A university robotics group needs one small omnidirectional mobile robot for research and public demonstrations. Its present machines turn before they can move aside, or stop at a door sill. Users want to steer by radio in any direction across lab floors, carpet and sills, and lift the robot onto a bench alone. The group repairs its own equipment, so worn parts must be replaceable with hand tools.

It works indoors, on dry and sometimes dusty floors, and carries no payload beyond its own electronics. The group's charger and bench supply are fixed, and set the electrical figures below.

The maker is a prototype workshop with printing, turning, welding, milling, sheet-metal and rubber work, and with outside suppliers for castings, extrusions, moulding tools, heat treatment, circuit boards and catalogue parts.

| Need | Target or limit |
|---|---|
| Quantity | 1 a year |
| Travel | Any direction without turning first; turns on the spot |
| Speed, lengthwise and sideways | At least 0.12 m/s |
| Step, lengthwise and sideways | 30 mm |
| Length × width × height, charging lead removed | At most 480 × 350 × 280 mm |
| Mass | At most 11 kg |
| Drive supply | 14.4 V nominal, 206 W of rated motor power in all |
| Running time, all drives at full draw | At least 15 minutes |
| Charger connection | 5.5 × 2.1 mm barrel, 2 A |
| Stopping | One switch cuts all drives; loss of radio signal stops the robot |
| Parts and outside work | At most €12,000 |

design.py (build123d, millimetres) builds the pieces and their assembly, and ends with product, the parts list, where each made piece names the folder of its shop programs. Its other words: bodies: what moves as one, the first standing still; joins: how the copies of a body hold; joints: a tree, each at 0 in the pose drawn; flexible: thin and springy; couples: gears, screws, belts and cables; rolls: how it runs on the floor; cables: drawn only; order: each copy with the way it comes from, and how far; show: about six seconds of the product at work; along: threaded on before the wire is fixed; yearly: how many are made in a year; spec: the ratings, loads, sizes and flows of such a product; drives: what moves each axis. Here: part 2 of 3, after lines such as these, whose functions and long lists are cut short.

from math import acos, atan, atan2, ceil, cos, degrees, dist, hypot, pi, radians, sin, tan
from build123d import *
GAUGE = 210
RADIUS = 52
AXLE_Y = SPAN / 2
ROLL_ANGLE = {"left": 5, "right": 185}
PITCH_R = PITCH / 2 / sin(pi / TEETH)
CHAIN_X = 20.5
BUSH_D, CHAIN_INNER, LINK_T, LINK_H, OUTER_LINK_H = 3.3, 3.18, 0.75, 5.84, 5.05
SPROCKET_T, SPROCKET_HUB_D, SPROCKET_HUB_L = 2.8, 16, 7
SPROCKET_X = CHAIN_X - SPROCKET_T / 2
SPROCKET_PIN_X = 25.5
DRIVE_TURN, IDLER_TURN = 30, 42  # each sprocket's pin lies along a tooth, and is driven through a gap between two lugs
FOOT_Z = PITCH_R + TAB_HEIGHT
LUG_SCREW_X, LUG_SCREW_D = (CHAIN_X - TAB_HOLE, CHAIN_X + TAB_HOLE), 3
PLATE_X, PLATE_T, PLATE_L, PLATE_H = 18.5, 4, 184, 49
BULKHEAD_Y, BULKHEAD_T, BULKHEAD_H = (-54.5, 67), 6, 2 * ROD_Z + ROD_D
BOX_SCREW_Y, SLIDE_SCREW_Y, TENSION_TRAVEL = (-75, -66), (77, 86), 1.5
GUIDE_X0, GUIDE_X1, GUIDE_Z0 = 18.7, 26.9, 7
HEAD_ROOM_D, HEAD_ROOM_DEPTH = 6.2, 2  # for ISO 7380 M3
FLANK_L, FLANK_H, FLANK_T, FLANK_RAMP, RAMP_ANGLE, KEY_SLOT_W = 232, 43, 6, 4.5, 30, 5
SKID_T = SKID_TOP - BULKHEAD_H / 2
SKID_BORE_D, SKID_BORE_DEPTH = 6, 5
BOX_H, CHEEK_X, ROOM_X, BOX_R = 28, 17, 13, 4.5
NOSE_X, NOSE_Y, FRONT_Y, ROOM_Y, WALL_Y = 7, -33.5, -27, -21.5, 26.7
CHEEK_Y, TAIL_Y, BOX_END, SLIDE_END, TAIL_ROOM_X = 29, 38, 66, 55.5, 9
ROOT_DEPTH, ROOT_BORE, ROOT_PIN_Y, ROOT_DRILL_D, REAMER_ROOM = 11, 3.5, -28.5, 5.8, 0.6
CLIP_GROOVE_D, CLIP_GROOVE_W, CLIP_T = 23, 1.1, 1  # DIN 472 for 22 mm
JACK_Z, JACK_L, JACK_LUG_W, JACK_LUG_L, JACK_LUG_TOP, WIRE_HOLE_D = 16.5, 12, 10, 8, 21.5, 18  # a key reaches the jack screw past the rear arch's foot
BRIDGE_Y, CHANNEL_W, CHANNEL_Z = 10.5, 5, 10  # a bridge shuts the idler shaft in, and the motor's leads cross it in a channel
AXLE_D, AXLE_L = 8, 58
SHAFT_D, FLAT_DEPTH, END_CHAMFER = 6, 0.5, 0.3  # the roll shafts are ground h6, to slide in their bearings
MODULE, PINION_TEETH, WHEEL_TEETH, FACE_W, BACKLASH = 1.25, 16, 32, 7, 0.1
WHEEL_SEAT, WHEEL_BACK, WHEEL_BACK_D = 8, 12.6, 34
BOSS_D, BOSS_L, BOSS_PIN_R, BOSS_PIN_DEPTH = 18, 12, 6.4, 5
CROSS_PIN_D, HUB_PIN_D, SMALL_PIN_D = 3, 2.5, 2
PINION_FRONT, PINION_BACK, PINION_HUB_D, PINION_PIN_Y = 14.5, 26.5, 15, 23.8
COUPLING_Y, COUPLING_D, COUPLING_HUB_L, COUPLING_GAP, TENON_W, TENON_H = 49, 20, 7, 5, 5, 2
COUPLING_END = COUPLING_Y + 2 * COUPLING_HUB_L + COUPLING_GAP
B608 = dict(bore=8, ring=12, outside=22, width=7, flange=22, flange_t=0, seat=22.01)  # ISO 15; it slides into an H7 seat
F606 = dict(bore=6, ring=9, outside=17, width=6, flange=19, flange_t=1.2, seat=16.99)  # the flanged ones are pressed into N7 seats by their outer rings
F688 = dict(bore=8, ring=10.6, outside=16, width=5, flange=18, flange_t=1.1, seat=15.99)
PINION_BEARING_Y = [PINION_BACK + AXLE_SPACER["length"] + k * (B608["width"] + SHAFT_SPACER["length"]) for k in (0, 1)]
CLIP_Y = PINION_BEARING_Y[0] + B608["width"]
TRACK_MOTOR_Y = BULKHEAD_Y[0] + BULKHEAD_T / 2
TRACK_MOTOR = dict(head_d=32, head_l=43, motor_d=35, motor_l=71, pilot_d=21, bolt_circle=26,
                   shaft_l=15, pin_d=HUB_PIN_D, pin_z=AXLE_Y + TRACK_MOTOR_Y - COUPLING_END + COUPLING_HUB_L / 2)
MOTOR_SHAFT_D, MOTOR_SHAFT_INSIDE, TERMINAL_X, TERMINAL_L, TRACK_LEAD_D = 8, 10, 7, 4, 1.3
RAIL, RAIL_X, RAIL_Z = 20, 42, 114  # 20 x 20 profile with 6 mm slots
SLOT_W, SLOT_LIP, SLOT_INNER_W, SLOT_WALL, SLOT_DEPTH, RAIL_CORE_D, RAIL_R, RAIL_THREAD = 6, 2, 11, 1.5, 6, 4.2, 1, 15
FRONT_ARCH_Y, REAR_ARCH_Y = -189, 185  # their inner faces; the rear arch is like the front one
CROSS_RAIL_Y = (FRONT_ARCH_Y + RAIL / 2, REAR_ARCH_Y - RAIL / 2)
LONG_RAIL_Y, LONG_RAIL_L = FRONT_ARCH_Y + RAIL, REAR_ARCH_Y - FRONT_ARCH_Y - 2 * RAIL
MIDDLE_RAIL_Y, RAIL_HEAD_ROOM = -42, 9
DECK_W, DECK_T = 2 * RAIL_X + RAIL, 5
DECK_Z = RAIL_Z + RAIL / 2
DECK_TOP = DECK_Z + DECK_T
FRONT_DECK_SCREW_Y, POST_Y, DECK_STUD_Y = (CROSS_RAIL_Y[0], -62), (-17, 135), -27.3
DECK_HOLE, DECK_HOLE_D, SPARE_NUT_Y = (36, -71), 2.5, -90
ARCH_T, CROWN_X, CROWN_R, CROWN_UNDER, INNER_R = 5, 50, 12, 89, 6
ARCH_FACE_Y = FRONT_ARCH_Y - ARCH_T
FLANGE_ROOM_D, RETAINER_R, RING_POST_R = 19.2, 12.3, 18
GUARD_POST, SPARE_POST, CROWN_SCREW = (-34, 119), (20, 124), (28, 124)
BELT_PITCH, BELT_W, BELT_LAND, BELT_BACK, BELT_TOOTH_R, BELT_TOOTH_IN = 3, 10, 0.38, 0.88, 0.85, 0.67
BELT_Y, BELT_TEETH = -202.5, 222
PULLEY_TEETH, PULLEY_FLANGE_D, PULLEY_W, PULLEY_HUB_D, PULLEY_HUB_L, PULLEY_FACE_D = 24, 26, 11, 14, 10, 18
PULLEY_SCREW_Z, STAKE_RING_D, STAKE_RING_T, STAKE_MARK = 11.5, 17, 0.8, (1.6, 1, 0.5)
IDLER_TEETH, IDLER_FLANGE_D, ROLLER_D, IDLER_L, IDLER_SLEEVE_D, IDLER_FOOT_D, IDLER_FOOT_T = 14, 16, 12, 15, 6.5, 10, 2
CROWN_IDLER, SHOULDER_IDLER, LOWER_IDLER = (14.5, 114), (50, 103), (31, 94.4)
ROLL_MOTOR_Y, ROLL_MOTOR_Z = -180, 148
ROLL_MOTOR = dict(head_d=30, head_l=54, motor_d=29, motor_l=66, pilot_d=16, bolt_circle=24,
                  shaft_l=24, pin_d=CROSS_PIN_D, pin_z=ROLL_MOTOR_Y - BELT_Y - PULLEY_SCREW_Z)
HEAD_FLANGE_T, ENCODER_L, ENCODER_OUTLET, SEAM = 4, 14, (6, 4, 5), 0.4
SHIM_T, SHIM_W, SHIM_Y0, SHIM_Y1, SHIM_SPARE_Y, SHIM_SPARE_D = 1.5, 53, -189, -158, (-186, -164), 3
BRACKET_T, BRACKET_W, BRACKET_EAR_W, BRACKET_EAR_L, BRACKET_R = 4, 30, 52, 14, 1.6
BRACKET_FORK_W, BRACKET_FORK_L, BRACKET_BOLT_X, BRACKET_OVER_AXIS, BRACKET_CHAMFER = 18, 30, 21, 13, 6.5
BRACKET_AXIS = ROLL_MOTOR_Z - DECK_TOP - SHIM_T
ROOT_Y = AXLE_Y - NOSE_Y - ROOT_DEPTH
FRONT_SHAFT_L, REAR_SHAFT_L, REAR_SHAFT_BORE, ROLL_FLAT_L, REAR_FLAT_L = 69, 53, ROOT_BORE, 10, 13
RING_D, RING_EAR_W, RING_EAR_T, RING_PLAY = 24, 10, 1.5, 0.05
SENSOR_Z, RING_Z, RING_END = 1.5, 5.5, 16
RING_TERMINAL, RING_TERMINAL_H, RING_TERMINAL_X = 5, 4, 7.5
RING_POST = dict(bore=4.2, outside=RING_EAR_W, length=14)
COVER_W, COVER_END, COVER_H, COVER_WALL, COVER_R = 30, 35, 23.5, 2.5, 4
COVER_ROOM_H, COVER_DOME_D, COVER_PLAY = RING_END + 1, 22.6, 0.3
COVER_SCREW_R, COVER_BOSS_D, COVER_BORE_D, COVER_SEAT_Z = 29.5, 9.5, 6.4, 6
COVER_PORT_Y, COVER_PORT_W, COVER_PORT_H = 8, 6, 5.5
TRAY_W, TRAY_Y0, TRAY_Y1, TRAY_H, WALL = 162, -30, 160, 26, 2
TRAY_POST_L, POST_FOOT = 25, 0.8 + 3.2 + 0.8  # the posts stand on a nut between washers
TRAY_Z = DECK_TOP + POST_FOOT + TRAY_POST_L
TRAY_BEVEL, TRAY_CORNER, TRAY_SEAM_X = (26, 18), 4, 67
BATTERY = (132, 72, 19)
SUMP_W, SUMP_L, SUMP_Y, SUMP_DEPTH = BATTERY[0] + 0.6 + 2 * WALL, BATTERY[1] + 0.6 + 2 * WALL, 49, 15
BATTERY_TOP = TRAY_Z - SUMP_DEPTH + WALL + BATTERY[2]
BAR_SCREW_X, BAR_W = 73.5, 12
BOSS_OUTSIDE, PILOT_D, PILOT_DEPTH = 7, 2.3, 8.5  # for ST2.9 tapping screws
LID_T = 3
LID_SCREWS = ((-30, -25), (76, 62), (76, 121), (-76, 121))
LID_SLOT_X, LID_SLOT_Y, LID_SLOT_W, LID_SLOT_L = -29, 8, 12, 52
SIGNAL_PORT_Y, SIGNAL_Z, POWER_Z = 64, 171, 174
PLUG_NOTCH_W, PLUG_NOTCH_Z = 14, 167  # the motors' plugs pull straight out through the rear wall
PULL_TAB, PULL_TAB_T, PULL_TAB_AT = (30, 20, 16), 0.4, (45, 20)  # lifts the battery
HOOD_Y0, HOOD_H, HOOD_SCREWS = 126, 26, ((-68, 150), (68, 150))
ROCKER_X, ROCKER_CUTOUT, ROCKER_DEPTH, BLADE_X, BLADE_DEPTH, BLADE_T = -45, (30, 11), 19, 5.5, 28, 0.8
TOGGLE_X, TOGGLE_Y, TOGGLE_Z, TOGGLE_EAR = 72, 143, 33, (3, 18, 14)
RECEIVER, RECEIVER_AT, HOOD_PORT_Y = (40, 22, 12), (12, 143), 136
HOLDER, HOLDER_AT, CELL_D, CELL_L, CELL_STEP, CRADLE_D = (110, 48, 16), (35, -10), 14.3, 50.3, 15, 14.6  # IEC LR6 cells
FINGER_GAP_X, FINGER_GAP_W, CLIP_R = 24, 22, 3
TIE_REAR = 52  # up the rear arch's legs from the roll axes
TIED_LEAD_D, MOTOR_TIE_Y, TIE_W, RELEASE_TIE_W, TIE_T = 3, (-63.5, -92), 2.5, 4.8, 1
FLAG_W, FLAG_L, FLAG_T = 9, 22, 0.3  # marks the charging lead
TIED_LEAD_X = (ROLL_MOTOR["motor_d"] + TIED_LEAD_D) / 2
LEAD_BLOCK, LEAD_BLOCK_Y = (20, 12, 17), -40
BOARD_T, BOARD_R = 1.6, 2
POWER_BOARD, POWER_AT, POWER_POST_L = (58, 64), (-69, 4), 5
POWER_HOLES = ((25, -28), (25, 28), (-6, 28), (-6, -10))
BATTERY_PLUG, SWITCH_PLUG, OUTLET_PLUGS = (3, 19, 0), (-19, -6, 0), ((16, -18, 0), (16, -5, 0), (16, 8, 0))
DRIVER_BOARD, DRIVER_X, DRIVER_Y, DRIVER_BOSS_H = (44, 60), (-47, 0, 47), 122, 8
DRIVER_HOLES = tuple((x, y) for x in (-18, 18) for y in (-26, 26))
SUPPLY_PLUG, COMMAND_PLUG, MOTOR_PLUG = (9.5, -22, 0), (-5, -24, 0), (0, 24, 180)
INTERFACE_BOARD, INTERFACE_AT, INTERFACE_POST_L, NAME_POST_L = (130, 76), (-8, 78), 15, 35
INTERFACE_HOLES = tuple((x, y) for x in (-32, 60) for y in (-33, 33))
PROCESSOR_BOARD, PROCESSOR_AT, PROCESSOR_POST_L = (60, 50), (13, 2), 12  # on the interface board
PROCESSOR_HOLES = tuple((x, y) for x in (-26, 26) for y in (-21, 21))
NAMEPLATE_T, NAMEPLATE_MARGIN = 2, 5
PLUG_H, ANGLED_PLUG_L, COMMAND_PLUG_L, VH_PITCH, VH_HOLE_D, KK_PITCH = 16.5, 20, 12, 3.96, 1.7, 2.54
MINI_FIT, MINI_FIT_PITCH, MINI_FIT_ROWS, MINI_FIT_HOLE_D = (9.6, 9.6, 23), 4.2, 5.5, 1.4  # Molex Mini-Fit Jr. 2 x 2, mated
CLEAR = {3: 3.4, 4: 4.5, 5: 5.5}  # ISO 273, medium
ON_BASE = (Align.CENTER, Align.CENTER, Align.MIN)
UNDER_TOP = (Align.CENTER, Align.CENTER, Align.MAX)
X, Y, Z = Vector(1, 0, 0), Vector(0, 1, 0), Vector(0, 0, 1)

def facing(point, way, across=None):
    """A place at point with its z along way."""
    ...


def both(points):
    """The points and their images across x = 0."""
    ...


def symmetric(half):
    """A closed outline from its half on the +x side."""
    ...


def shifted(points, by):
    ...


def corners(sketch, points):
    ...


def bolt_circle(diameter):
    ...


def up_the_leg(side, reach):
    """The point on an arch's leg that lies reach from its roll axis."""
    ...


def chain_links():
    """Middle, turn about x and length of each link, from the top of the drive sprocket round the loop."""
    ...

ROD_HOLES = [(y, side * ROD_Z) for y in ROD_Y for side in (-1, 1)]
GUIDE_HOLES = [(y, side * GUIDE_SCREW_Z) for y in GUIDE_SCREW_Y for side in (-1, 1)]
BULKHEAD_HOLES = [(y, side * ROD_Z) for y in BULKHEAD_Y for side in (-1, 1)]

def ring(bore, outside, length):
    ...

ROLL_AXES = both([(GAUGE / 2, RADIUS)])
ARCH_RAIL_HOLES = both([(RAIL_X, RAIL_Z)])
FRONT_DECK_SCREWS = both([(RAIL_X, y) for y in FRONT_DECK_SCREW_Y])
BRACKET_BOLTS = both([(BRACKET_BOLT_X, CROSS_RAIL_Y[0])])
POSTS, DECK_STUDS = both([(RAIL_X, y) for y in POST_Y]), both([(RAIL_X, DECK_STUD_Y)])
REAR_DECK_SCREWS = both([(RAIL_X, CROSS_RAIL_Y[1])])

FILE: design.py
# ======== Roll drive

def make_motor_shim():
    """It spreads the bracket's load on the plastic deck."""
    with BuildPart() as shim:
        with BuildSketch():
            with Locations((0, SHIM_Y0)):
                RectangleRounded(SHIM_W, SHIM_Y1 - SHIM_Y0, 1, align=(Align.CENTER, Align.MIN))
            with Locations(*BRACKET_BOLTS):
                Circle(CLEAR[5] / 2, mode=Mode.SUBTRACT)
            with Locations(*both([(BRACKET_BOLT_X, y) for y in SHIM_SPARE_Y])):
                Circle(SHIM_SPARE_D / 2, mode=Mode.SUBTRACT)
        extrude(amount=SHIM_T)
    return shim.part


BRACKET_BOLT_Y = CROSS_RAIL_Y[0] - ROLL_MOTOR_Y


def bracket_foot():
    ear, end = BRACKET_EAR_L - BRACKET_T, BRACKET_FORK_L - BRACKET_T
    inside = [(BRACKET_W / 2, ear), (BRACKET_FORK_W / 2, 0)]
    with BuildSketch() as foot:
        Polygon(*symmetric([(BRACKET_EAR_W / 2, -BRACKET_T), (BRACKET_EAR_W / 2, ear), inside[0], (BRACKET_W / 2, end), (BRACKET_FORK_W / 2, end), inside[1]]), align=None)
        fillet(corners(foot, both(inside)), 2 * BRACKET_R)
    return foot.sketch


def bracket_upright():
    with BuildSketch() as upright:
        Rectangle(BRACKET_EAR_W, BRACKET_T, align=(Align.CENTER, Align.MIN))
        Rectangle(BRACKET_W, BRACKET_AXIS + BRACKET_OVER_AXIS, align=(Align.CENTER, Align.MIN))
        chamfer(upright.vertices().group_by(Axis.Y)[-1], BRACKET_CHAMFER)
        fillet(corners(upright, both([(BRACKET_W / 2, BRACKET_T)])), BRACKET_R)
    return upright.sketch


def make_motor_bracket():
    """The gearhead bears on y = 0; the forked foot reaches back under it."""
    with BuildPart() as bracket:
        extrude(bracket_foot(), amount=BRACKET_T)
        with BuildSketch(Plane.XZ):
            add(bracket_upright())
            with Locations((0, BRACKET_AXIS)):
                Circle(ROLL_MOTOR["pilot_d"] / 2, mode=Mode.SUBTRACT)
                with Locations(*bolt_circle(ROLL_MOTOR["bolt_circle"])):
                    Circle(3.2 / 2, mode=Mode.SUBTRACT)
        extrude(amount=BRACKET_T)
        with Locations(*both([(BRACKET_BOLT_X, BRACKET_BOLT_Y)])):
            Cylinder(CLEAR[5] / 2, BRACKET_T, align=ON_BASE, mode=Mode.SUBTRACT)
    return bracket.part


def pitch_radius(teeth):
    return teeth * BELT_PITCH / 2 / pi


def toothed_wheel(teeth, flange_d, flange_t):
    """About the middle of the belt, with a groove toward +y."""
    with BuildPart() as wheel:
        with BuildSketch():
            Circle(pitch_radius(teeth) - BELT_LAND)
            with PolarLocations(pitch_radius(teeth) - BELT_TOOTH_IN, teeth, start_angle=90):
                Circle(BELT_TOOTH_R + 0.05, mode=Mode.SUBTRACT)
        extrude(amount=PULLEY_W / 2, both=True)
        with Locations(*[(0, 0, side * (PULLEY_W + flange_t) / 2) for side in (-1, 1)]):
            Cylinder(flange_d / 2, flange_t)
    return wheel.part


def hubbed_pulley(bore):
    with BuildPart() as pulley:
        add(toothed_wheel(PULLEY_TEETH, PULLEY_FLANGE_D, 1))
        with Locations((0, 0, PULLEY_W / 2 + 1)):
            Cylinder(PULLEY_HUB_D / 2, PULLEY_HUB_L, align=ON_BASE)
            Cylinder(STAKE_RING_D / 2, STAKE_RING_T, align=ON_BASE)  # holds the flange
        chamfer(pulley.edges().sort_by(Axis.Z)[-1], 0.5)
        Hole(bore / 2)
    return pulley.part


def make_pulley():
    with BuildPart() as pulley:
        add(hubbed_pulley(SHAFT_D))
        with Locations(facing((0, 0, PULLEY_SCREW_Z), Y)):
            Cylinder(4 / 2, PULLEY_HUB_D, align=ON_BASE, mode=Mode.SUBTRACT)
        with Locations(facing((0, 0, 0), Y)):  # from groove to groove
            Cylinder(HUB_PIN_D / 2, PULLEY_FLANGE_D, mode=Mode.SUBTRACT)
    return pulley.part


def make_motor_pulley():
    with BuildPart() as pulley:
        add(hubbed_pulley(MOTOR_SHAFT_D))
        with Locations((0, 0, -PULLEY_W / 2 - 2)):
            add(ring(MOTOR_SHAFT_D, PULLEY_FACE_D, 1))
            with PolarLocations(PULLEY_FACE_D / 2, 4, start_angle=45):
                Box(*STAKE_MARK, align=ON_BASE, mode=Mode.SUBTRACT)
        with Locations(facing((0, 0, PULLEY_SCREW_Z), Y)):
            Cylinder(CROSS_PIN_D / 2, PULLEY_HUB_D + 1, mode=Mode.SUBTRACT)
    return pulley.part


def make_toothed_idler():
    with BuildPart() as idler:
        add(toothed_wheel(IDLER_TEETH, IDLER_FLANGE_D, 0.6))
        Cylinder(IDLER_SLEEVE_D / 2 + 0.03, IDLER_L, mode=Mode.SUBTRACT)
    return idler.part


def make_plain_idler():
    with BuildPart() as idler:
        Cylinder(ROLLER_D / 2, PULLEY_W + 1)
        Cylinder(IDLER_SLEEVE_D / 2 + 0.03, IDLER_L, mode=Mode.SUBTRACT)
    return idler.part


def make_idler_sleeve():
    """It stands on a wide foot, which takes the belt's pull off the screw."""
    with BuildPart() as sleeve:
        Cylinder(IDLER_SLEEVE_D / 2, IDLER_L, align=ON_BASE)
        Cylinder(IDLER_FOOT_D / 2, IDLER_FOOT_T, align=ON_BASE)
        Hole(4.1 / 2)
    return sleeve.part


def belt_wheels():
    """Clockwise from the motor: centre, pitch radius (negative on the belt's back), teeth, and the direction of one groove."""
    back = -ROLLER_D / 2 - BELT_BACK
    right = [(CROWN_IDLER, back, 0, 0), (SHOULDER_IDLER, pitch_radius(IDLER_TEETH), IDLER_TEETH, 90),
             ((GAUGE / 2, RADIUS), pitch_radius(PULLEY_TEETH), PULLEY_TEETH, 90 - ROLL_ANGLE["left"]), (LOWER_IDLER, back, 0, 0)]
    left = [((-x, z), *rest) for (x, z), *rest in reversed(right)]
    return [((0, ROLL_MOTOR_Z), pitch_radius(PULLEY_TEETH), PULLEY_TEETH, 90), *right, *left]


def belt_path():
    """The pitch line as arcs (centre, radius, direction of the outward normal at the start and at the end), each followed by a straight span."""
    wheels = belt_wheels()
    normals = [atan2(b[1] - a[1], b[0] - a[0]) + acos((ra - rb) / dist(a, b)) for (a, ra, *_), (b, rb, *_) in zip(wheels, wheels[1:] + wheels[:1])]
    return [(Vector(centre), r, start, start - (start - end) % (2 * pi) if r > 0 else start + (end - start) % (2 * pi))
            for (centre, r, *_), start, end in zip(wheels, normals[-1:] + normals[:-1], normals)]


def on_arc(centre, radius, angle):
    return centre + Vector(cos(angle), sin(angle)) * radius


def belt_line(offset):
    arcs, edges = belt_path(), []
    for (centre, r, start, end), (next_centre, next_r, *_) in zip(arcs, arcs[1:] + arcs[:1]):
        edges.append(Edge.make_three_point_arc(*[on_arc(centre, r + offset, a) for a in (start, (start + end) / 2, end)]))
        edges.append(Edge.make_line(on_arc(centre, r + offset, end), on_arc(next_centre, next_r + offset, end)))
    return edges


def belt_teeth():
    """The teeth lie in the grooves of the toothed wheels, and evenly between them."""
    edges, run, seated = belt_line(0), 0, []
    for (_, r, start, end), (*_, teeth, groove), arc, span in zip(belt_path(), belt_wheels(), edges[::2], edges[1::2]):
        if teeth:
            first = (start - radians(groove)) % (2 * pi / teeth) * r
            seated += [run + first + k * BELT_PITCH for k in range(ceil((arc.length - first) / BELT_PITCH))]
        run += arc.length + span.length
    spans = [b - a for a, b in zip(seated, seated[1:] + [seated[0] + run])]
    counts = [round(span / BELT_PITCH) for span in spans]
    counts[spans.index(max(spans))] += BELT_TEETH - sum(counts)
    along = [(a + span * k / count) % run for a, span, count in zip(seated, spans, counts) for k in range(count)]
    centres, run = [], 0
    for edge, inside in zip(edges, belt_line(-BELT_TOOTH_IN)):
        centres += [inside @ ((s - run) / edge.length) for s in along if run <= s < run + edge.length]
        run += edge.length
    return centres


def make_roll_belt():
    with BuildPart() as belt:
        with BuildSketch():
            make_face(belt_line(BELT_BACK))
            make_face(belt_line(-BELT_LAND), mode=Mode.SUBTRACT)
            with Locations(*belt_teeth()):
                Circle(BELT_TOOTH_R)
        extrude(amount=BELT_W / 2, both=True)
    return belt.part


def ring_rotor(start, end):
    """It slides on the rear shaft's flat, and its collar runs in the stator. z = 0 is the rear arch's outer face."""
    with BuildPart() as rotor:
        with Locations((0, 0, start + 0.2)):
            Cylinder(SHAFT_D / 2 + 2, end - start - 0.4, align=ON_BASE)
        with Locations((0, 0, start + 1)):
            Cylinder(SHAFT_D / 2 + 4, end - start - 2, align=ON_BASE)
        with BuildSketch():
            Circle(SHAFT_D / 2 + RING_PLAY / 2)
            with Locations((0, SHAFT_D / 2 - FLAT_DEPTH + RING_PLAY / 2)):
                Rectangle(SHAFT_D, SHAFT_D, align=(Align.CENTER, Align.MIN), mode=Mode.SUBTRACT)
        extrude(amount=end, mode=Mode.SUBTRACT)
    return rotor.part


def ring_stator(start, end, ear_start, ear_end):
    with BuildPart() as stator:
        with Locations((0, 0, start)):
            add(ring(SHAFT_D + 4 + RING_PLAY, RING_D, end - start))
        with Locations((0, 0, start + 1 - RING_PLAY)):
            Cylinder(SHAFT_D / 2 + 4 + RING_PLAY, end - start - 2 + 2 * RING_PLAY, align=ON_BASE, mode=Mode.SUBTRACT)
        with BuildSketch(Plane.XY.offset(ear_start)), Locations((RING_POST_R, 0)):
            Circle(RING_EAR_W / 2)
            Rectangle(RING_POST_R - RING_D / 2 + 2, RING_EAR_W, align=(Align.MAX, Align.CENTER))
            Circle(CLEAR[4] / 2, mode=Mode.SUBTRACT)
        extrude(amount=ear_end - ear_start)
    return stator.part


def make_angle_sensor_rotor():
    return ring_rotor(SENSOR_Z, RING_Z)


def make_angle_sensor_stator():
    return ring_stator(SENSOR_Z, RING_Z, 0, RING_Z)


def make_slip_ring_rotor():
    """The motor's leads come out of the shaft's end, and into two screw terminals on its outer face."""
    with BuildPart() as rotor:
        add(ring_rotor(RING_Z, RING_END))
        with Locations((0, 0, RING_END - 0.2)):
            add(ring(SHAFT_D + 1, SHAFT_D + 4, 1))
        with Locations((0, 0, RING_END + 0.3)):
            add(ring(SHAFT_D + 1, RING_D - 3, 1))
            with GridLocations(2 * RING_TERMINAL_X, 0, 2, 1):
                Box(RING_TERMINAL, RING_TERMINAL, RING_TERMINAL_H, align=ON_BASE)
                with Locations((0, 0, RING_TERMINAL_H)):
                    Box(0.6, 3, 0.6, align=UNDER_TOP, mode=Mode.SUBTRACT)
    return rotor.part


def make_slip_ring_stator():
    return ring_stator(RING_Z, RING_END, RING_Z, RING_Z + RING_EAR_T)


def cover_plan(inset):
    with BuildSketch() as plan:
        Circle(COVER_W / 2 - inset)
        Rectangle(COVER_END - inset, COVER_W - 2 * inset, align=(Align.MIN, Align.CENTER))
        fillet(plan.vertices().group_by(Axis.X)[-1], COVER_R - inset)
    return plan.sketch


def make_slip_ring_cover():
    with BuildPart() as cover:
        extrude(cover_plan(0), amount=COVER_H)
        fillet(cover.edges().group_by(Axis.Z)[-1], COVER_WALL / 2)
        extrude(cover_plan(COVER_WALL), amount=COVER_ROOM_H, mode=Mode.SUBTRACT)
        Cylinder(COVER_DOME_D / 2, COVER_H - COVER_WALL, align=ON_BASE, mode=Mode.SUBTRACT)  # the terminals turn in it
        with Locations((COVER_SCREW_R, 0)):
            Cylinder(COVER_BOSS_D / 2, COVER_ROOM_H, align=ON_BASE)
        with Locations((COVER_SCREW_R, 0, COVER_H)):
            CounterBoreHole(CLEAR[3] / 2, COVER_BORE_D / 2, COVER_H - COVER_SEAT_Z)
        with Locations((RING_POST_R, 0)):
            Hole((RING_POST["outside"] + COVER_PLAY) / 2)
        with Locations((COVER_END, 0)), GridLocations(0, 2 * COVER_PORT_Y, 1, 2):  # it goes on over the leads
            Box(2 * COVER_R, COVER_PORT_W, COVER_PORT_H, align=ON_BASE, mode=Mode.SUBTRACT)
    return cover.part


# ======== Electrics

def tray_outline():
    x, (across, along) = TRAY_W / 2, TRAY_BEVEL
    with BuildSketch() as outline:
        Polygon((across - x, TRAY_Y0), (x - TRAY_CORNER, TRAY_Y0), (x, TRAY_Y0 + TRAY_CORNER), (x, TRAY_Y1), (-x, TRAY_Y1), (-x, TRAY_Y0 + along), align=None)
        fillet(outline.vertices(), WALL + 1)
    return outline.sketch


DRIVER_SCREWS = [(x + dx, DRIVER_Y + dy) for x in DRIVER_X for dx, dy in DRIVER_HOLES]
BAR_SCREWS = both([(BAR_SCREW_X, SUMP_Y)])


def make_tray():
    with BuildPart() as tray:
        extrude(tray_outline(), amount=TRAY_H)
        with BuildSketch(), Locations((0, SUMP_Y)):
            RectangleRounded(SUMP_W, SUMP_L, WALL + 1)
        extrude(amount=-SUMP_DEPTH)
        with BuildSketch(Plane.XY.offset(WALL)):
            add(tray_outline())
            offset(amount=-WALL)
        extrude(amount=TRAY_H, mode=Mode.SUBTRACT)
        with BuildSketch(Plane.XY.offset(WALL)), Locations((0, SUMP_Y)):
            RectangleRounded(SUMP_W - 2 * WALL, SUMP_L - 2 * WALL, 0.5)
        extrude(amount=-SUMP_DEPTH, mode=Mode.SUBTRACT)
        for points, top in ((LID_SCREWS, TRAY_H), (DRIVER_SCREWS, DRIVER_BOSS_H), (BAR_SCREWS, BATTERY_TOP - TRAY_Z)):
            with Locations(*[(x, y, top) for x, y in points]):
                Cylinder(BOSS_OUTSIDE / 2, max(top, PILOT_DEPTH + 1), align=UNDER_TOP)
                Cylinder(PILOT_D / 2, PILOT_DEPTH, align=UNDER_TOP, mode=Mode.SUBTRACT)
        with BuildSketch():
            with Locations(*POSTS):
                Circle(CLEAR[4] / 2)
            with Locations(*[(x, DRIVER_Y - 5) for x in DRIVER_X]), GridLocations(0, 7, 1, 3):  # air for the drivers
                SlotOverall(24, 3)
        extrude(amount=WALL, mode=Mode.SUBTRACT)
        with BuildSketch(Plane.XZ.offset(-TRAY_Y1)), Locations(*[(x, PLUG_NOTCH_Z - TRAY_Z) for x in DRIVER_X]):
            RectangleRounded(PLUG_NOTCH_W, TRAY_H, 1, align=(Align.CENTER, Align.MIN))
        extrude(amount=WALL, mode=Mode.SUBTRACT)
        with BuildSketch(Plane.YZ.offset(-TRAY_W / 2)), Locations((SIGNAL_PORT_Y, SIGNAL_Z - TRAY_Z)):
            SlotOverall(22, 7)
        extrude(amount=WALL, mode=Mode.SUBTRACT)
        with Locations((TRAY_SEAM_X, TRAY_Y0)):
            Box(2 * SEAM, 2 * SEAM, TRAY_H, align=ON_BASE, mode=Mode.SUBTRACT)
    return tray.part


POWER_POSTS, INTERFACE_POSTS = shifted(POWER_HOLES, POWER_AT), shifted(INTERFACE_HOLES, INTERFACE_AT)


def make_tray_lid():
    with BuildPart() as lid:
        with BuildSketch():
            add(tray_outline())
            with Locations(*LID_SCREWS, *HOOD_SCREWS, *POWER_POSTS, *INTERFACE_POSTS):
                Circle(3.2 / 2, mode=Mode.SUBTRACT)
            with Locations((LID_SLOT_X, LID_SLOT_Y)):
                RectangleRounded(LID_SLOT_W, LID_SLOT_L, 3, mode=Mode.SUBTRACT)
        extrude(amount=LID_T)
    return lid.part


def make_battery_bar():
    with BuildPart() as bar:
        with BuildSketch():
            RectangleRounded(2 * BAR_SCREW_X + 10, BAR_W, 2)
            with Locations(*both([(BAR_SCREW_X, 0)])):
                Circle(3.2 / 2, mode=Mode.SUBTRACT)
        extrude(amount=LID_T)
    return bar.part


def make_switch_box():
    middle, length = (HOOD_Y0 + TRAY_Y1) / 2, TRAY_Y1 - HOOD_Y0
    with BuildPart() as box:
        with BuildSketch(), Locations((0, middle)):
            RectangleRounded(TRAY_W, length, WALL + 1)
        extrude(amount=HOOD_H)
        fillet(box.edges().group_by(Axis.Z)[-1], WALL)
        with BuildSketch(), Locations((0, middle)):
            RectangleRounded(TRAY_W - 2 * WALL, length - 2 * WALL, 1)
        extrude(amount=HOOD_H - WALL, mode=Mode.SUBTRACT)
        with Locations(*HOOD_SCREWS):
            Cylinder(BOSS_OUTSIDE / 2, HOOD_H - WALL, align=ON_BASE)
            Cylinder(PILOT_D / 2, PILOT_DEPTH, align=ON_BASE, mode=Mode.SUBTRACT)
        with Locations((TOGGLE_X, TOGGLE_Y, HOOD_H)):
            Box(*TOGGLE_EAR, align=(Align.MAX, Align.CENTER, Align.MIN))
        with Locations(facing((TOGGLE_X, TOGGLE_Y, TOGGLE_Z), X)):
            Hole(6.3 / 2, TOGGLE_EAR[0])
        with Locations(facing((ROCKER_X, TRAY_Y1, HOOD_H / 2), Y)):
            Box(*ROCKER_CUTOUT, WALL, align=UNDER_TOP, mode=Mode.SUBTRACT)
        with BuildSketch(Plane.YZ.offset(-TRAY_W / 2)), Locations((HOOD_PORT_Y, HOOD_H / 2)):
            Circle(4)
        extrude(amount=WALL, mode=Mode.SUBTRACT)
        with BuildSketch(Plane.XZ.offset(-HOOD_Y0)), Locations((RECEIVER_AT[0], 0)):
            RectangleRounded(8, 34, 3)
        extrude(amount=-WALL, mode=Mode.SUBTRACT)
    return box.part


def make_nameplate():
    (x0, y0), (x1, y1) = INTERFACE_POSTS[0], INTERFACE_POSTS[-1]
    with BuildPart() as plate:
        with BuildSketch():
            with Locations(((x0 + x1) / 2, (y0 + y1) / 2)):
                RectangleRounded(x1 - x0 + 2 * NAMEPLATE_MARGIN, y1 - y0 + 2 * NAMEPLATE_MARGIN, 1)
            with Locations(*INTERFACE_POSTS):
                Circle(CLEAR[3] / 2, mode=Mode.SUBTRACT)
        extrude(amount=NAMEPLATE_T)
    return plate.part


def bare_board(size, holes, power_plugs=()):
    """power_plugs: place and number of pins of each JST VH header."""
    with BuildPart() as board:
        with BuildSketch():
            RectangleRounded(*size, BOARD_R)
            with Locations(*holes):
                Circle(3.2 / 2, mode=Mode.SUBTRACT)
            for (x, y, turn), ways in power_plugs:
                with Locations(Pos(x, y) * Rot(Z=turn)), GridLocations(VH_PITCH, 0, ways, 1):
                    Circle(VH_HOLE_D / 2, mode=Mode.SUBTRACT)
        extrude(amount=BOARD_T)
    return board.part


def make_power_board():
    with BuildPart() as board:
        add(bare_board(POWER_BOARD, POWER_HOLES, [(BATTERY_PLUG, 4), *[(plug, 2) for plug in OUTLET_PLUGS]]))
        with Locations(SWITCH_PLUG[:2]), GridLocations(MINI_FIT_PITCH, MINI_FIT_ROWS, 2, 2):
            Hole(MINI_FIT_HOLE_D / 2)
    return board.part


def make_driver_board():
    return bare_board(DRIVER_BOARD, DRIVER_HOLES, [(SUPPLY_PLUG, 2), (MOTOR_PLUG, 2)])


def make_interface_board():
    return bare_board(INTERFACE_BOARD, [*INTERFACE_HOLES, *shifted(PROCESSOR_HOLES, PROCESSOR_AT)])


def make_processor_board():
    return bare_board(PROCESSOR_BOARD, PROCESSOR_HOLES)


def make_upright_plug(ways, pitch, depth):
    """A keyed plug in its header, which stands on z = 0."""
    with BuildPart() as plug:
        Box(ways * pitch, depth, 3.2, align=ON_BASE)
        with Locations((0, -0.6, 0)):
            Box(ways * pitch - 0.3, depth - 1.4, PLUG_H, align=ON_BASE)
        with Locations((0, depth / 2 - 0.7, 0)):
            Box((ways - 1) * pitch, 1.4, 11, align=ON_BASE)
    return plug.part


def make_switch_plug():
    """Square, with a latch: neither it nor the battery's plug enters the other's header."""
    with BuildPart() as plug:
        Box(*MINI_FIT, align=ON_BASE)
        with Locations((0, -MINI_FIT[1] / 2, 8)):
            Box(4, 3, 14, align=(Align.CENTER, Align.MAX, Align.MIN))
    return plug.part


def make_angled_plug(width, length, height):
    """A keyed plug in a header that lies down; its leads leave toward -y."""
    with BuildPart() as plug:
        with Locations((0, 1.5, 0)):
            Box(width, length / 2, height, align=(Align.CENTER, Align.MAX, Align.MIN))
            Box(width - 1, length + 1.5, height - 1, align=(Align.CENTER, Align.MAX, Align.MIN))
    return plug.part


def make_block(size, radius=1):
    with BuildPart() as block:
        Box(*size, align=ON_BASE)
        fillet(block.edges().filter_by(Axis.Z), radius)
    return block.part


def make_battery():
    with BuildPart() as pack:
        Box(*BATTERY, align=ON_BASE)
        fillet(pack.edges().filter_by(Axis.X), 6)
    return pack.part


def make_pull_tab():
    width, length, height = PULL_TAB
    with BuildPart() as tab:
        with BuildSketch(Plane.XZ):
            RectangleRounded(width, 2 * height, 5)
            Rectangle(width, height, align=(Align.CENTER, Align.MIN), mode=Mode.INTERSECT)
        extrude(amount=-PULL_TAB_T)
        Box(width, length, PULL_TAB_T, align=(Align.CENTER, Align.MIN, Align.MIN))
    return tab.part


CELL_Z, CELL_X = 1.5 + CELL_D / 2, CELL_L / 2 + 1


def make_cell_holder():
    length, width, height = HOLDER
    with BuildPart() as holder:
        Box(*HOLDER, align=ON_BASE)
        fillet(holder.edges().filter_by(Axis.X).group_by(Axis.Z)[-1], 5)
        with BuildSketch(Plane.YZ.offset(1)):
            with Locations((0, CELL_Z + (CRADLE_D - CELL_D) / 2)), GridLocations(CELL_STEP, 0, 3, 1):
                Circle(CRADLE_D / 2)
            with Locations((0, CELL_Z)), GridLocations(CELL_STEP, 0, 3, 1):
                Rectangle(CELL_D - 0.8, height, align=(Align.CENTER, Align.MIN))
            with Locations((0, CELL_Z + 3)):
                Rectangle(2 * CELL_STEP, height, align=(Align.CENTER, Align.MIN))
        cradles = extrude(amount=CELL_L, mode=Mode.SUBTRACT)
        mirror(cradles, about=Plane.YZ, mode=Mode.SUBTRACT)
        with BuildSketch(Plane.XZ) as gaps:  # for a finger, between the three rounded clips of each side
            with Locations((0, height)):
                Rectangle(length, 1, align=(Align.CENTER, Align.MIN))
            with Locations(*both([(FINGER_GAP_X, CELL_Z)])):
                Rectangle(FINGER_GAP_W, height - CELL_Z, align=(Align.CENTER, Align.MIN))
            fillet(corners(gaps, both([(FINGER_GAP_X + side * FINGER_GAP_W / 2, height) for side in (-1, 1)])), CLIP_R)
        extrude(amount=width, both=True, mode=Mode.SUBTRACT)
        with Locations((0, 0, height - 3)):
            Box(2, width - 10, 3, align=ON_BASE, mode=Mode.SUBTRACT)
    return holder.part


def make_cell():
    with BuildPart() as cell:
        Cylinder(CELL_D / 2, CELL_L - 1.2, align=ON_BASE)
        chamfer(cell.edges().filter_by(GeomType.CIRCLE), 0.4)
        Cylinder(5.1 / 2, CELL_L, align=ON_BASE)
    return cell.part


def make_tie_mount():
    with BuildPart() as mount:
        Box(19, 19, 1.5, align=ON_BASE)
        Box(5, 11, 6.5, align=ON_BASE)
        with Locations((0, 0, 1.5)):
            Box(5, 8, 3.8, align=ON_BASE, mode=Mode.SUBTRACT)
    return mount.part


def make_cable_tie(width):
    """Round the roll motor and a lead beside it."""
    motor, lead = ROLL_MOTOR["motor_d"] / 2, TIED_LEAD_D / 2
    slant = acos((motor - lead) / TIED_LEAD_X)
    with BuildPart() as tie:
        with BuildSketch():
            for grow, mode in ((TIE_T, Mode.ADD), (0, Mode.SUBTRACT)):
                ends = (Vector(), motor + grow), (Vector(TIED_LEAD_X, 0), lead + grow)
                for centre, radius in ends:
                    with Locations(centre):
                        Circle(radius, mode=mode)
                Polygon(*[on_arc(*end, -slant) for end in ends], *[on_arc(*end, slant) for end in reversed(ends)], align=None, mode=mode)
            with Locations((0, -motor)):
                Rectangle(1.8 * width, 3.5, align=(Align.CENTER, Align.MAX))
        extrude(amount=width / 2, both=True)
    return tie.part


def make_wire_loop():
    with BuildPart() as loop:
        with BuildSketch(Plane.YZ), Locations((0, 17)):
            RectangleRounded(18, 34, 8)
            RectangleRounded(14, 28, 6, mode=Mode.SUBTRACT)
        extrude(amount=5, both=True)
        Box(10, 18, 2, align=ON_BASE)
    return loop.part


def make_charge_plug():
    with BuildPart() as plug:  # 5.5 x 2.1 barrel
        Cone(2.5, 4, 8, align=ON_BASE)
        with Locations(*[(0, 0, z) for z in (2, 4, 6)]):  # the ribs of its strain relief
            Cylinder(4, 0.8, mode=Mode.SUBTRACT)
        with Locations((0, 0, 8)):
            Cylinder(4, 22, align=ON_BASE)
        Cylinder(5.5 / 2 - 0.3, 8, align=ON_BASE)
        with Locations((0, 0, 30)):
            Cylinder(5.5 / 2, 10, align=ON_BASE)
    return plug.part


def make_cable_flag():
    with BuildPart() as flag:
        with BuildSketch():
            Circle(TIED_LEAD_D / 2 + FLAG_T)
            Rectangle(FLAG_L, 2 * FLAG_T, align=(Align.MIN, Align.CENTER))
            Circle(TIED_LEAD_D / 2, mode=Mode.SUBTRACT)
        extrude(amount=FLAG_W / 2, both=True)
    return flag.part


def make_rocker_switch():
    length, width = ROCKER_CUTOUT
    with BuildPart() as switch:
        Box(length - 0.2, width - 0.2, ROCKER_DEPTH, align=UNDER_TOP)
        Box(length + 2, width + 3, 2, align=ON_BASE)
        with BuildSketch(Plane.XZ):
            Polygon((-12, 2), (12, 2), (12, 7), (-12, 3), align=None)
        extrude(amount=4.5, both=True)
        with GridLocations(2 * BLADE_X, 0, 2, 1):
            Box(BLADE_T, 6.3, BLADE_DEPTH, align=UNDER_TOP)
    return switch.part


def make_toggle_switch():
    with BuildPart() as switch:
        with Locations((0, 0, -3)):
            Box(13, 8, 10, align=UNDER_TOP)
            Cylinder(3, 8, align=ON_BASE)
            with GridLocations(4.6, 0, 3, 1):
                Box(0.8, 0.8, 15.1, align=UNDER_TOP)
        Cone(1.2, 1.6, 14, align=ON_BASE)
    return switch.part


# ======== Fasteners

def screw(d, length, head, socket, socket_depth):
    """head: its outline (radius, z) from the shank to the top."""
    with BuildPart() as part:
        with BuildSketch(Plane.XZ):
            Polygon((0, -length), (0.38 * d, -length), (d / 2, 0.12 * d - length), *head, (0, head[-1][1]), align=None)
        revolve(axis=Axis.Z)
        with BuildSketch(Plane.XY.offset(head[-1][1])):
            if socket:
                RegularPolygon(socket / 2, 6, major_radius=False)
            else:
                with PolarLocations(0, 2, angular_range=180):
                    Rectangle(d, d / 4)
        extrude(amount=-socket_depth, mode=Mode.SUBTRACT)
    return part.part

def make_cap_screw(d, length):
    r, key = {3: (2.75, 2.5), 4: (3.5, 3), 5: (4.25, 4)}[d]
    return screw(d, length, [(d / 2, 0), (r, 0), (r, 0.9 * d), (r - 0.1 * d, d)], key, 0.55 * d)


def make_button_screw(d, length):
    r, k, key = {3: (2.85, 1.65, 2), 4: (3.8, 2.2, 2.5), 5: (4.75, 2.75, 3)}[d]
    return screw(d, length, [(d / 2, 0), (r, 0), (r, 0.15 * k), (0.85 * r, 0.55 * k), (0.42 * r, k)], key, 0.6 * k)


def make_pan_screw(d, length):
    r, k = {2.9: (2.75, 2.4), 3: (2.8, 2.4), 4: (4, 3.1)}[d]
    return screw(d, length, [(d / 2, 0), (r, 0), (r, 0.45 * k), (0.85 * r, 0.8 * k), (0.58 * r, k)], None, 0.55 * k)


def make_set_screw(d, length):
    return screw(d, length, [(d / 2, 0)], d / 2, 1.5)


def make_spring_pin(d, length):
    """ISO 8752 as fitted, with its slit shut; free, it is 0.3 to 0.5 larger than its hole."""
    with BuildPart() as pin:
        Cylinder(d / 2, length, align=ON_BASE)
        chamfer(pin.edges().filter_by(GeomType.CIRCLE), d / 10)
        Cylinder(0.3 * d, length, align=ON_BASE, mode=Mode.SUBTRACT)
    return pin.part


def make_nut(d):
    flats, height = {3: (5.5, 2.4), 4: (7, 3.2), 5: (8, 4.7), 6: (8, 2)}[d]
    with BuildPart() as nut:
        with BuildSketch():
            RegularPolygon(flats / 2, 6, major_radius=False)
            Circle(d / 2, mode=Mode.SUBTRACT)
        extrude(amount=height)
    return nut.part


def make_clip():
    with BuildPart() as clip:
        with BuildSketch():
            Circle(CLIP_GROOVE_D / 2)
            with Locations((0.5, 0)):
                Circle(CLIP_GROOVE_D / 2 - 2, mode=Mode.SUBTRACT)
            with PolarLocations(CLIP_GROOVE_D / 2 - 2.5, 2, start_angle=-18, angular_range=72):
                Circle(1.9)
                Circle(1, mode=Mode.SUBTRACT)
            Rectangle(CLIP_GROOVE_D, 3, align=(Align.MIN, Align.CENTER), mode=Mode.SUBTRACT)
        extrude(amount=CLIP_T)
    return clip.part


def make_post(d, length, stud):
    """A hexagon spacer on z = 0, with a stud below and a thread on top."""
    with BuildPart() as post:
        with BuildSketch():
            RegularPolygon(5.5 / 2, 6, major_radius=False)
        extrude(amount=length)
        Cylinder(d / 2, stud, align=UNDER_TOP)
        with Locations((0, 0, length)):
            Cylinder(d / 2, min(length - 1, 8), align=UNDER_TOP, mode=Mode.SUBTRACT)
    return post.part


def make_tray_post():
    with BuildPart() as post:
        with BuildSketch():
            RegularPolygon(6 / 2, 6, major_radius=False)
            Circle(4 / 2, mode=Mode.SUBTRACT)
        extrude(amount=TRAY_POST_L)
    return post.part


def slot_block():
    """Lies under the lips of a slot that runs along y."""
    with BuildPart() as block:
        Box(8.2, 10, 2.5, align=UNDER_TOP)
        Box(SLOT_W - 0.2, 10, 1.8, align=ON_BASE)
    return block.part


def make_slot_nut():
    with BuildPart() as nut:
        add(slot_block())
        Hole(4 / 2)
    return nut.part


def make_slot_bolt():
    with BuildPart() as bolt:
        add(slot_block())
        Cylinder(5 / 2, 30, align=ON_BASE)
    return bolt.part


# ======== Where each copy lies, what it moves with, and the order in which it is fitted

places, bodies, joins, joints, couples, drives, cables, order = {}, {"frame": []}, [], [], [], [], [], []
wheels, front_shafts = [], {}


def fit(piece, place, body="frame"):
    """Records one copy, and gives its name."""
    places.setdefault(piece, []).append(place)
    name = f"{piece}-{len(places[piece])}"
    bodies.setdefault(body, []).append(name)
    return name


def join(how, copy, *others):
    joins.extend([copy, other, how] for other in others)


def turned(place, way):
    return (place * Pos(way)).position - place.position


def numbers(vector):
    return [round(v, 3) for v in vector]


def put(copies, way=None, travel=40, **more):
    step = {"put": [copies] if isinstance(copies, str) else list(copies), **more}
    return step | {"from": numbers(way), "travel": travel} if way else step


def hinge(name, on, moves, point, axis):
    joints.append({"name": name, "type": "hinge", "on": on, "moves": moves, "at": numbers(point), "axis": numbers(axis)})


def lead(d, finish, route, body="frame", place=Location(), bend=3.3):
    """A cable along the corners of route, each rounded as widely as its legs allow, but to 5 * bend diameters at most."""
    route = [(place * Pos(p)).position for p in route]
    legs = [b - a for a, b in zip(route, route[1:])]
    turns = [0, *[tan(radians(a.get_angle(b)) / 2) for a, b in zip(legs, legs[1:])], 0]
    room = [leg.length / (a + b + 1e-9) * 0.98 for leg, a, b in zip(legs, turns, turns[1:])]
    through = [(route[0], legs[0])]
    for k, corner in enumerate(route[1:-1]):
        back = min(room[k], room[k + 1], 5 * bend * d) * turns[k + 1]
        through += [(corner - legs[k].normalized() * back, legs[k]), (corner + legs[k + 1].normalized() * back, legs[k + 1])]
    through.append((route[-1], legs[-1]))
    kept = [p for p, before in zip(through[1:-1], through) if (p[0] - before[0]).length > 1.5 and (p[0] - route[-1]).length > 1.5]
    cables.append({"d": d, "finish": finish, "through": [[body, numbers(p), numbers(way.normalized())] for p, way in [through[0], *kept, through[-1]]]})


RED, BLACK, GREY, WHITE = "#b3262a plastic", "black plastic", "grey plastic", "white plastic"


def fit_crawler(side, at):
    """One crawler about the place at."""
    frame, drive, idler, pinion = (f"{side} {name}" for name in ("crawler", "drive shaft", "idler shaft", "pinion"))
    across, up = turned(at, X), turned(at, Z)
    front, rear = at * Pos(0, -AXLE_Y), at * Pos(0, AXLE_Y) * Rot(Z=180)
    driven, idling = front * Rot(X=DRIVE_TURN), rear * Rot(X=IDLER_TURN)
    flanks = [(at, across), (at * Rot(Y=180), -across)]

    def sprocket_shaft(end, box, body, steps):
        """Bearings, shaft and spacers in a gear box or slide. Gives the shaft, and for each of its ends the sprocket, its pin and the way that this comes from."""
        shaft, sprockets = fit("Sprocket shaft", end * facing((-AXLE_L / 2, 0, 0), X), body), []
        hands = sorted([(hand, turned(hand, X)) for hand in (end, end * Rot(Y=180))], key=lambda hand: -hand[1].dot(across))
        for hand, out in hands:
            seat = hand * facing((CHEEK_X, 0, 0), X)
            outer, inner = fit("Axle bearing outer", seat, frame), fit("Axle bearing inner", seat, body)
            join("press", outer, box)
            join("glue", inner, shaft)  # wicking retaining compound, so that no force crosses the balls
            steps.append(put([outer, inner], out))
        steps.append(put(shaft, across, 80))
        for hand, out in hands:
            steps.append(put(fit("Axle spacer", hand * facing((CHEEK_X + F688["flange_t"], 0, 0), X), body), out))
            sprocket = fit("Sprocket", hand * facing((SPROCKET_X, 0, 0), X), body)
            pin = fit("Sprocket pin", hand * Pos(SPROCKET_PIN_X, 0, -SPROCKET_HUB_D / 2), body)
            join("press", pin, sprocket, shaft)
            sprockets.append((sprocket, pin, turned(end, Z)))
        return shaft, sprockets

    def on_axis(y):
        return front * facing((0, y, 0), Y, -X)

    def pinned(kind, y, length, *pieces):
        """An upright spring pin through the pinion's axis."""
        pin = fit(kind, front * Pos(0, y, -length / 2), pinion)
        join("press", pin, *pieces)
        return put(pin, up)

    # Gear box: front roll shaft, bevel wheel on its reversed boss, pinion in two bearings
    box, front_shaft = fit("Gear box", front, frame), fit("Front roll shaft", at * facing((0, -ROOT_Y, 0), -Y), frame)
    root_pin = fit("Root pin", front * Pos(0, ROOT_PIN_Y, -NOSE_X), frame)
    front_shafts[side] = front_shaft
    join("glue", front_shaft, box)
    join("press", root_pin, box, front_shaft)
    wheel, boss = fit("Bevel wheel", driven * facing((0, 0, 0), X), drive), fit("Gear boss", driven * facing((WHEEL_SEAT, 0, 0), X), drive)
    dowels = [fit("Boss dowel", driven * facing((WHEEL_BACK, y, 0), -X), drive) for y in (-BOSS_PIN_R, BOSS_PIN_R)]
    for dowel in dowels:
        join("press", dowel, wheel, boss)
    pinion_shaft, bevel_pinion = fit("Pinion shaft", on_axis(PINION_FRONT), pinion), fit("Bevel pinion", on_axis(0), pinion)
    box_steps = [
        put(box), put(front_shaft, -Y), put(root_pin, up), put(fit("Shaft collar", at * facing((0, FRONT_ARCH_Y, 0), Y, -X), frame), -Y),
        {"group": f"{side} bevel pair", "steps": [put(boss), put(wheel, across), put(dowels, across), put(bevel_pinion, Y)]}, put(f"@{side} bevel pair", up),
        put(fit("Thrust shim", driven * facing((WHEEL_BACK, 0, 0), X), drive), across)]
    drive_shaft, drive_sprockets = sprocket_shaft(driven, box, drive, box_steps)
    boss_pin = fit("Boss cross pin", driven * Pos(Z=-BOSS_D / 2), drive)
    join("press", boss_pin, boss, drive_shaft)
    box_steps += [put(boss_pin, turned(driven, Z)), put(fit("Axle spacer", on_axis(PINION_BACK), pinion), Y, 50)]
    for y in PINION_BEARING_Y:
        outer, inner = fit("Pinion bearing outer", on_axis(y + B608["width"]), frame), fit("Pinion bearing inner", on_axis(y + B608["width"]), pinion)
        join("glue", inner, pinion_shaft)  # slow retaining compound
        box_steps.append(put([outer, inner], Y, 50))
        if y < CLIP_Y:
            box_steps += [put(fit("Clip", on_axis(CLIP_Y), frame), Y), put(fit("Shaft spacer", on_axis(CLIP_Y), pinion), Y)]
    hub = fit("Coupling", on_axis(COUPLING_Y), pinion)
    box_steps += [
        {"group": f"{side} pinion shaft", "steps": [put(pinion_shaft), put(hub, Y), pinned("Coupling pin", COUPLING_Y + COUPLING_HUB_L / 2, COUPLING_D, hub, pinion_shaft)]},
        put(f"@{side} pinion shaft", Y, 60), pinned("Pinion pin", PINION_PIN_Y, PINION_HUB_D - 1, bevel_pinion, pinion_shaft),
        put(fit("Coupling disc", on_axis(COUPLING_Y + COUPLING_HUB_L + COUPLING_GAP / 2), pinion), Y)]

    # Tension slide: idler shaft, jack screw, hollow rear roll shaft. 0.15 N m on the jack screw gives each run about 50 N.
    slide, hollow_shaft = fit("Tension slide", rear, frame), fit("Rear roll shaft", at * facing((0, ROOT_Y, 0), Y), frame)
    jack = fit("Jack screw", at * facing((0, BULKHEAD_Y[1] + BULKHEAD_T / 2 + JACK_L, JACK_Z), Y), frame)
    bush = fit("Lead bush", at * facing((0, AXLE_Y - SLIDE_END, 0), Y), frame)
    liner = fit("Shaft liner", at * facing((0, ROOT_Y + REAR_SHAFT_L, 0), -Y), frame)
    join("press", hollow_shaft, slide)
    join("glue", bush, slide)
    join("glue", liner, hollow_shaft)
    slide_steps = [put(slide), put(hollow_shaft, Y), put(liner, Y, 60), put(bush, -Y), put(jack, Y, 20)]
    idler_sprockets = sprocket_shaft(idling, slide, idler, slide_steps)[1]

    # Gearmotor on its bulkhead, with the coupling's other hub
    face = at * facing((0, TRACK_MOTOR_Y, 0), -Y)
    bulkheads = [fit("Bulkhead", at * facing((0, y, 0), -Y), frame) for y in BULKHEAD_Y]
    gearmotor = [fit("Track gearhead", face, frame), fit("Track motor", face, frame), fit("Track gearhead shaft", face, pinion)]
    motor_screws = [fit("Button screw M3x10", face * Pos(x, y, BULKHEAD_T), frame) for x, y in bolt_circle(TRACK_MOTOR["bolt_circle"])]
    hub = fit("Coupling", front * facing((0, COUPLING_END, 0), -Y), pinion)
    motor_steps = [put(bulkheads[0]), put(gearmotor, Y), put(motor_screws, -Y), put(hub, -Y), pinned("Coupling pin", COUPLING_END - COUPLING_HUB_L / 2, COUPLING_D, hub, gearmotor[2])]

    # Cross rods and skids
    rods, skid_steps = [fit("Cross rod", at * facing((0, y, z), X), frame) for y, z in ROD_HOLES], []
    for run, _ in flanks:
        skid = run * facing((0, 0, BULKHEAD_H / 2), Z, Y)
        screws = [fit("Cap screw M3x12", skid * Pos(y, 0, SKID_T - SKID_BORE_DEPTH), frame) for y in BULKHEAD_Y]
        skid_steps += [put(fit("Lug skid", skid, frame), turned(run, Z)), put(screws, turned(run, Z))]

    # Each flank: a side plate, and a half track that slides on and off sideways as one unit, once the slide is backed off.
    plates, plate_screws, chains, treads, track_steps = [], [], [], [], []
    for hand, (flank, out), *sprockets in zip((1, -1), flanks, drive_sprockets, idler_sprockets):
        def on_flank(x, y, z):
            return flank * facing((x, y, z), X)

        plates.append(fit("Side plate", on_flank(PLATE_X, 0, 0), frame))
        plate_screws.append([fit("Button screw M3x10", on_flank(PLATE_X + PLATE_T, y, z), frame) for y, z in ROD_HOLES + BULKHEAD_HOLES]
                            + [fit("Cap screw M4x10", on_flank(PLATE_X + PLATE_T, y, 0), frame) for y in BOX_SCREW_Y + SLIDE_SCREW_Y])

        # A lug on every outer link, screwed on in a jig while the chain is open (0.8 N m, thread locker). The belt is drawn endwise along its guides
        # and closed; the connecting link's lug comes last, with the loop slack
        chains.append(fit("Chain", at * Pos(hand * CHAIN_X, 0), frame))
        steps = [put(chains[-1])]
        for middle, turn, _ in chain_links()[1::2]:
            lug = at * Location(middle, (turn, 0, 0)) * Pos(Z=-PITCH_R) * Rot(Z=90 - 90 * hand)
            support, tread = fit("Lug support", lug, frame), fit("Lug tread", lug, frame)
            screws = [fit("Lug screw", lug * facing((x, 0, FOOT_Z - LINK_T), -Z), frame) for x in LUG_SCREW_X]
            join("overmould", tread, support)
            treads.append(tread)
            outward = turned(lug, Z)
            steps += [{"group": tread, "steps": [put(support), put(tread, outward)]}, put(f"@{tread}", path=[numbers(outward * 2), numbers(out * 45)]),
                      put(screws, path=[numbers(-outward * 13), numbers(-out * 45)])]

        belt, track = f"{side} half belt {len(chains)}", f"{side} half track {len(chains)}"
        guides = [fit("Chain guide", on_flank(0, 0, 0) * Rot(Z=turn), frame) for turn in (0, 180)]
        track_steps += [
            {"group": track, "steps": [put(fit("Lug guide", on_flank(GUIDE_X1, 0, 0), frame)), put(guides, -out), put([sprocket for sprocket, *_ in sprockets], -out),
                                       {"group": belt, "steps": steps}, put(f"@{belt}", in_place="wound")]},
            put(f"@{track}", out, 60), *[put(pin, way, 60) for _, pin, way in sprockets],
            put([fit("Guide screw", on_flank(GUIDE_X1 + FLANK_T - HEAD_ROOM_DEPTH, y, z), frame) for y, z in GUIDE_HOLES], out)]

    order.append({"group": frame, "steps": [
        {"group": f"{side} gear box", "steps": box_steps}, put(f"@{side} gear box"), {"group": f"{side} gearmotor", "steps": motor_steps}, put(f"@{side} gearmotor", Y),
        put(plates[0], across), put(bulkheads[1], Y), put(rods, -across, 60), {"group": f"{side} slide", "steps": slide_steps}, put(f"@{side} slide", -across, 60),
        put(plate_screws[0], across), put(plates[1], -across), put(plate_screws[1], -across), *skid_steps, *track_steps]})

    hinge(f"{side} roll", "frame", frame, at.position, Y)
    hinge(f"{side} track", frame, drive, front.position, across)
    hinge(f"{side} track idler", frame, idler, rear.position, across)
    hinge(f"{side} track motor", frame, pinion, front.position, Y)
    couples.append({"follows": f"{side} track motor", "drive": f"{side} track", "ratio": -WHEEL_TEETH / PINION_TEETH, "between": [bevel_pinion, wheel]})
    couples.extend({"follows": f"{side} track idler", "drive": f"{side} track", "between": [b[0], a[0]], "belt": chain} for a, b, chain in zip(drive_sprockets, idler_sprockets, chains))
    drives.append({"joint": f"{side} track", "by": [gearmotor[0], gearmotor[2]], "rated": 6, "peak": 9, "speed": 300})
    wheels.append([f"{side} roll", *treads])

    # Motor leads, AWG 20 in ETFE: through the rear bulkhead and the slide, over its bridge, and down the hollow shaft to the slip ring's terminals
    tail = TRACK_MOTOR_Y + TRACK_MOTOR["head_l"] + TRACK_MOTOR["motor_l"] + TERMINAL_L
    over, end = (CHANNEL_Z + BOX_H / 2) / 2, REAR_ARCH_Y + ARCH_T + RING_END + RING_TERMINAL_H - 1.5
    for hand, colour in ((1, RED), (-1, BLACK)):
        x = hand * (TRACK_LEAD_D / 2 + 0.02)
        lead(TRACK_LEAD_D, colour, [(hand * TERMINAL_X, tail, 0), (hand * TERMINAL_X, 83, 0), (hand * 4, 92, 0), (x, AXLE_Y - BRIDGE_Y - 9, over), (x, AXLE_Y + BRIDGE_Y + 3, over),
                                    (x, ROOT_Y - 5.5, 0), (x, end, 0), (hand * (RING_TERMINAL_X - RING_TERMINAL / 2), end, 0)], frame, at)


def on_front(point, y):
    """A place on the front of the robot, with z toward the viewer."""
    return facing((point[0], y, point[1]), -Y)


def fit_chassis():
    """Rails, arches, crawlers and decks."""
    lips = DECK_Z - SLOT_LIP
    longs = [fit("Long rail", facing((side * RAIL_X, LONG_RAIL_Y, RAIL_Z), Y, X * side)) for side in (-1, 1)]
    middle = fit("Middle rail", facing((RAIL / 2 - RAIL_X, MIDDLE_RAIL_Y, RAIL_Z), X))
    crosses = [fit("Cross rail", facing((-DECK_W / 2, y, RAIL_Z), X)) for y in CROSS_RAIL_Y]
    ties = [fit("Cap screw M5x25", facing((side * (RAIL_X + RAIL / 2 - SLOT_DEPTH), MIDDLE_RAIL_Y, RAIL_Z), X * side)) for side in (-1, 1)]
    order.extend([put(middle), put(longs[0], -X), put(ties[0], -X), put(longs[1], X), put(ties[1], X)])
    for y in (FRONT_DECK_SCREW_Y[1], DECK_STUD_Y, *POST_Y):
        order.append(put([fit("Slot nut", Pos(x, y, lips)) for x in (-RAIL_X, RAIL_X)], Y, LONG_RAIL_L))
    spare = facing((SLOT_LIP - RAIL_X - RAIL / 2, SPARE_NUT_Y, RAIL_Z), -X, Z)
    order.extend([put(fit("Slot nut", spare), -Y, LONG_RAIL_L), put(fit("Set screw M4x5", spare * Pos(Z=SLOT_LIP - SLOT_DEPTH + 5)), -X)])
    order.extend([put(crosses[0], -Y), put(crosses[1], Y)])
    order.append(put([fit("Slot bolt", Pos(x, y, lips) * Rot(Z=90)) for x, y in BRACKET_BOLTS], X, DECK_W))
    order.extend(put([fit("Slot nut", Pos(side * RAIL_X, y, lips) * Rot(Z=90)) for y in CROSS_RAIL_Y], X * side) for side in (-1, 1))

    crawlers = {side: Pos(x, 0, z) * Rot(Y=ROLL_ANGLE[side]) for side, (x, z) in zip(("left", "right"), ROLL_AXES)}
    for side, at in crawlers.items():
        fit_crawler(side, at)

    def fit_arch(place, out):
        arch = fit("Arch plate", place)
        steps = [put(arch)]
        for side, at in crawlers.items():
            x = at.position.X
            seat = facing((x, place.position.Y + out.Y * F606["flange_t"], RADIUS), -out)
            outer, inner = fit("Shaft bearing outer", seat), fit("Shaft bearing inner", seat, f"{side} crawler")
            join("press", outer, arch)
            x, z = up_the_leg(x / abs(x), RETAINER_R)
            seat = facing((x, place.position.Y, z), -out)
            steps += [put([outer, inner], -out), put(fit("Washer M3", seat), -out), put(fit("Pan screw M3x5", seat * Pos(Z=0.5)), -out)]
        screws = [fit("Button screw M5x35", place * Pos(x, z, ARCH_T)) for x, z in ARCH_RAIL_HOLES]
        order.extend([{"group": arch, "steps": steps}, put(f"@{arch}", out, 60), put(screws, out)])
        return arch

    fit_arch(on_front((0, 0), FRONT_ARCH_Y), -Y)
    order.append(put(fit("Pan screw M3x4", on_front(CROWN_SCREW, ARCH_FACE_Y)), -Y))
    order.extend(put(f"@{side} crawler", Y, 60) for side in crawlers)
    rear_arch = fit_arch(facing((0, REAR_ARCH_Y, 0), Y, -X), Y)
    for side in (-1, 1):
        x, z = up_the_leg(side, TIE_REAR)
        mount = fit("Tie mount", facing((x, REAR_ARCH_Y + ARCH_T, z), Y, Vector(-side, 0, 1)))
        join("glue", mount, rear_arch)
        order.append(put(mount, Y))

    order.append(put([fit("Front deck", Pos(Z=DECK_Z)), fit("Rear deck", Pos(Z=DECK_Z))], Z))
    screws = FRONT_DECK_SCREWS + REAR_DECK_SCREWS
    order.append(put([fit("Washer M4", Pos(x, y, DECK_TOP)) for x, y in screws], Z))
    order.append(put([fit("Pan screw M4x10" if y in CROSS_RAIL_Y else "Cap screw M4x10", Pos(x, y, DECK_TOP + 0.8)) for x, y in screws], Z))
    block = fit("Lead block", Pos(0, LEAD_BLOCK_Y, DECK_Z))
    join("glue", block, middle)
    order.append(put(block, Z))
    return crawlers
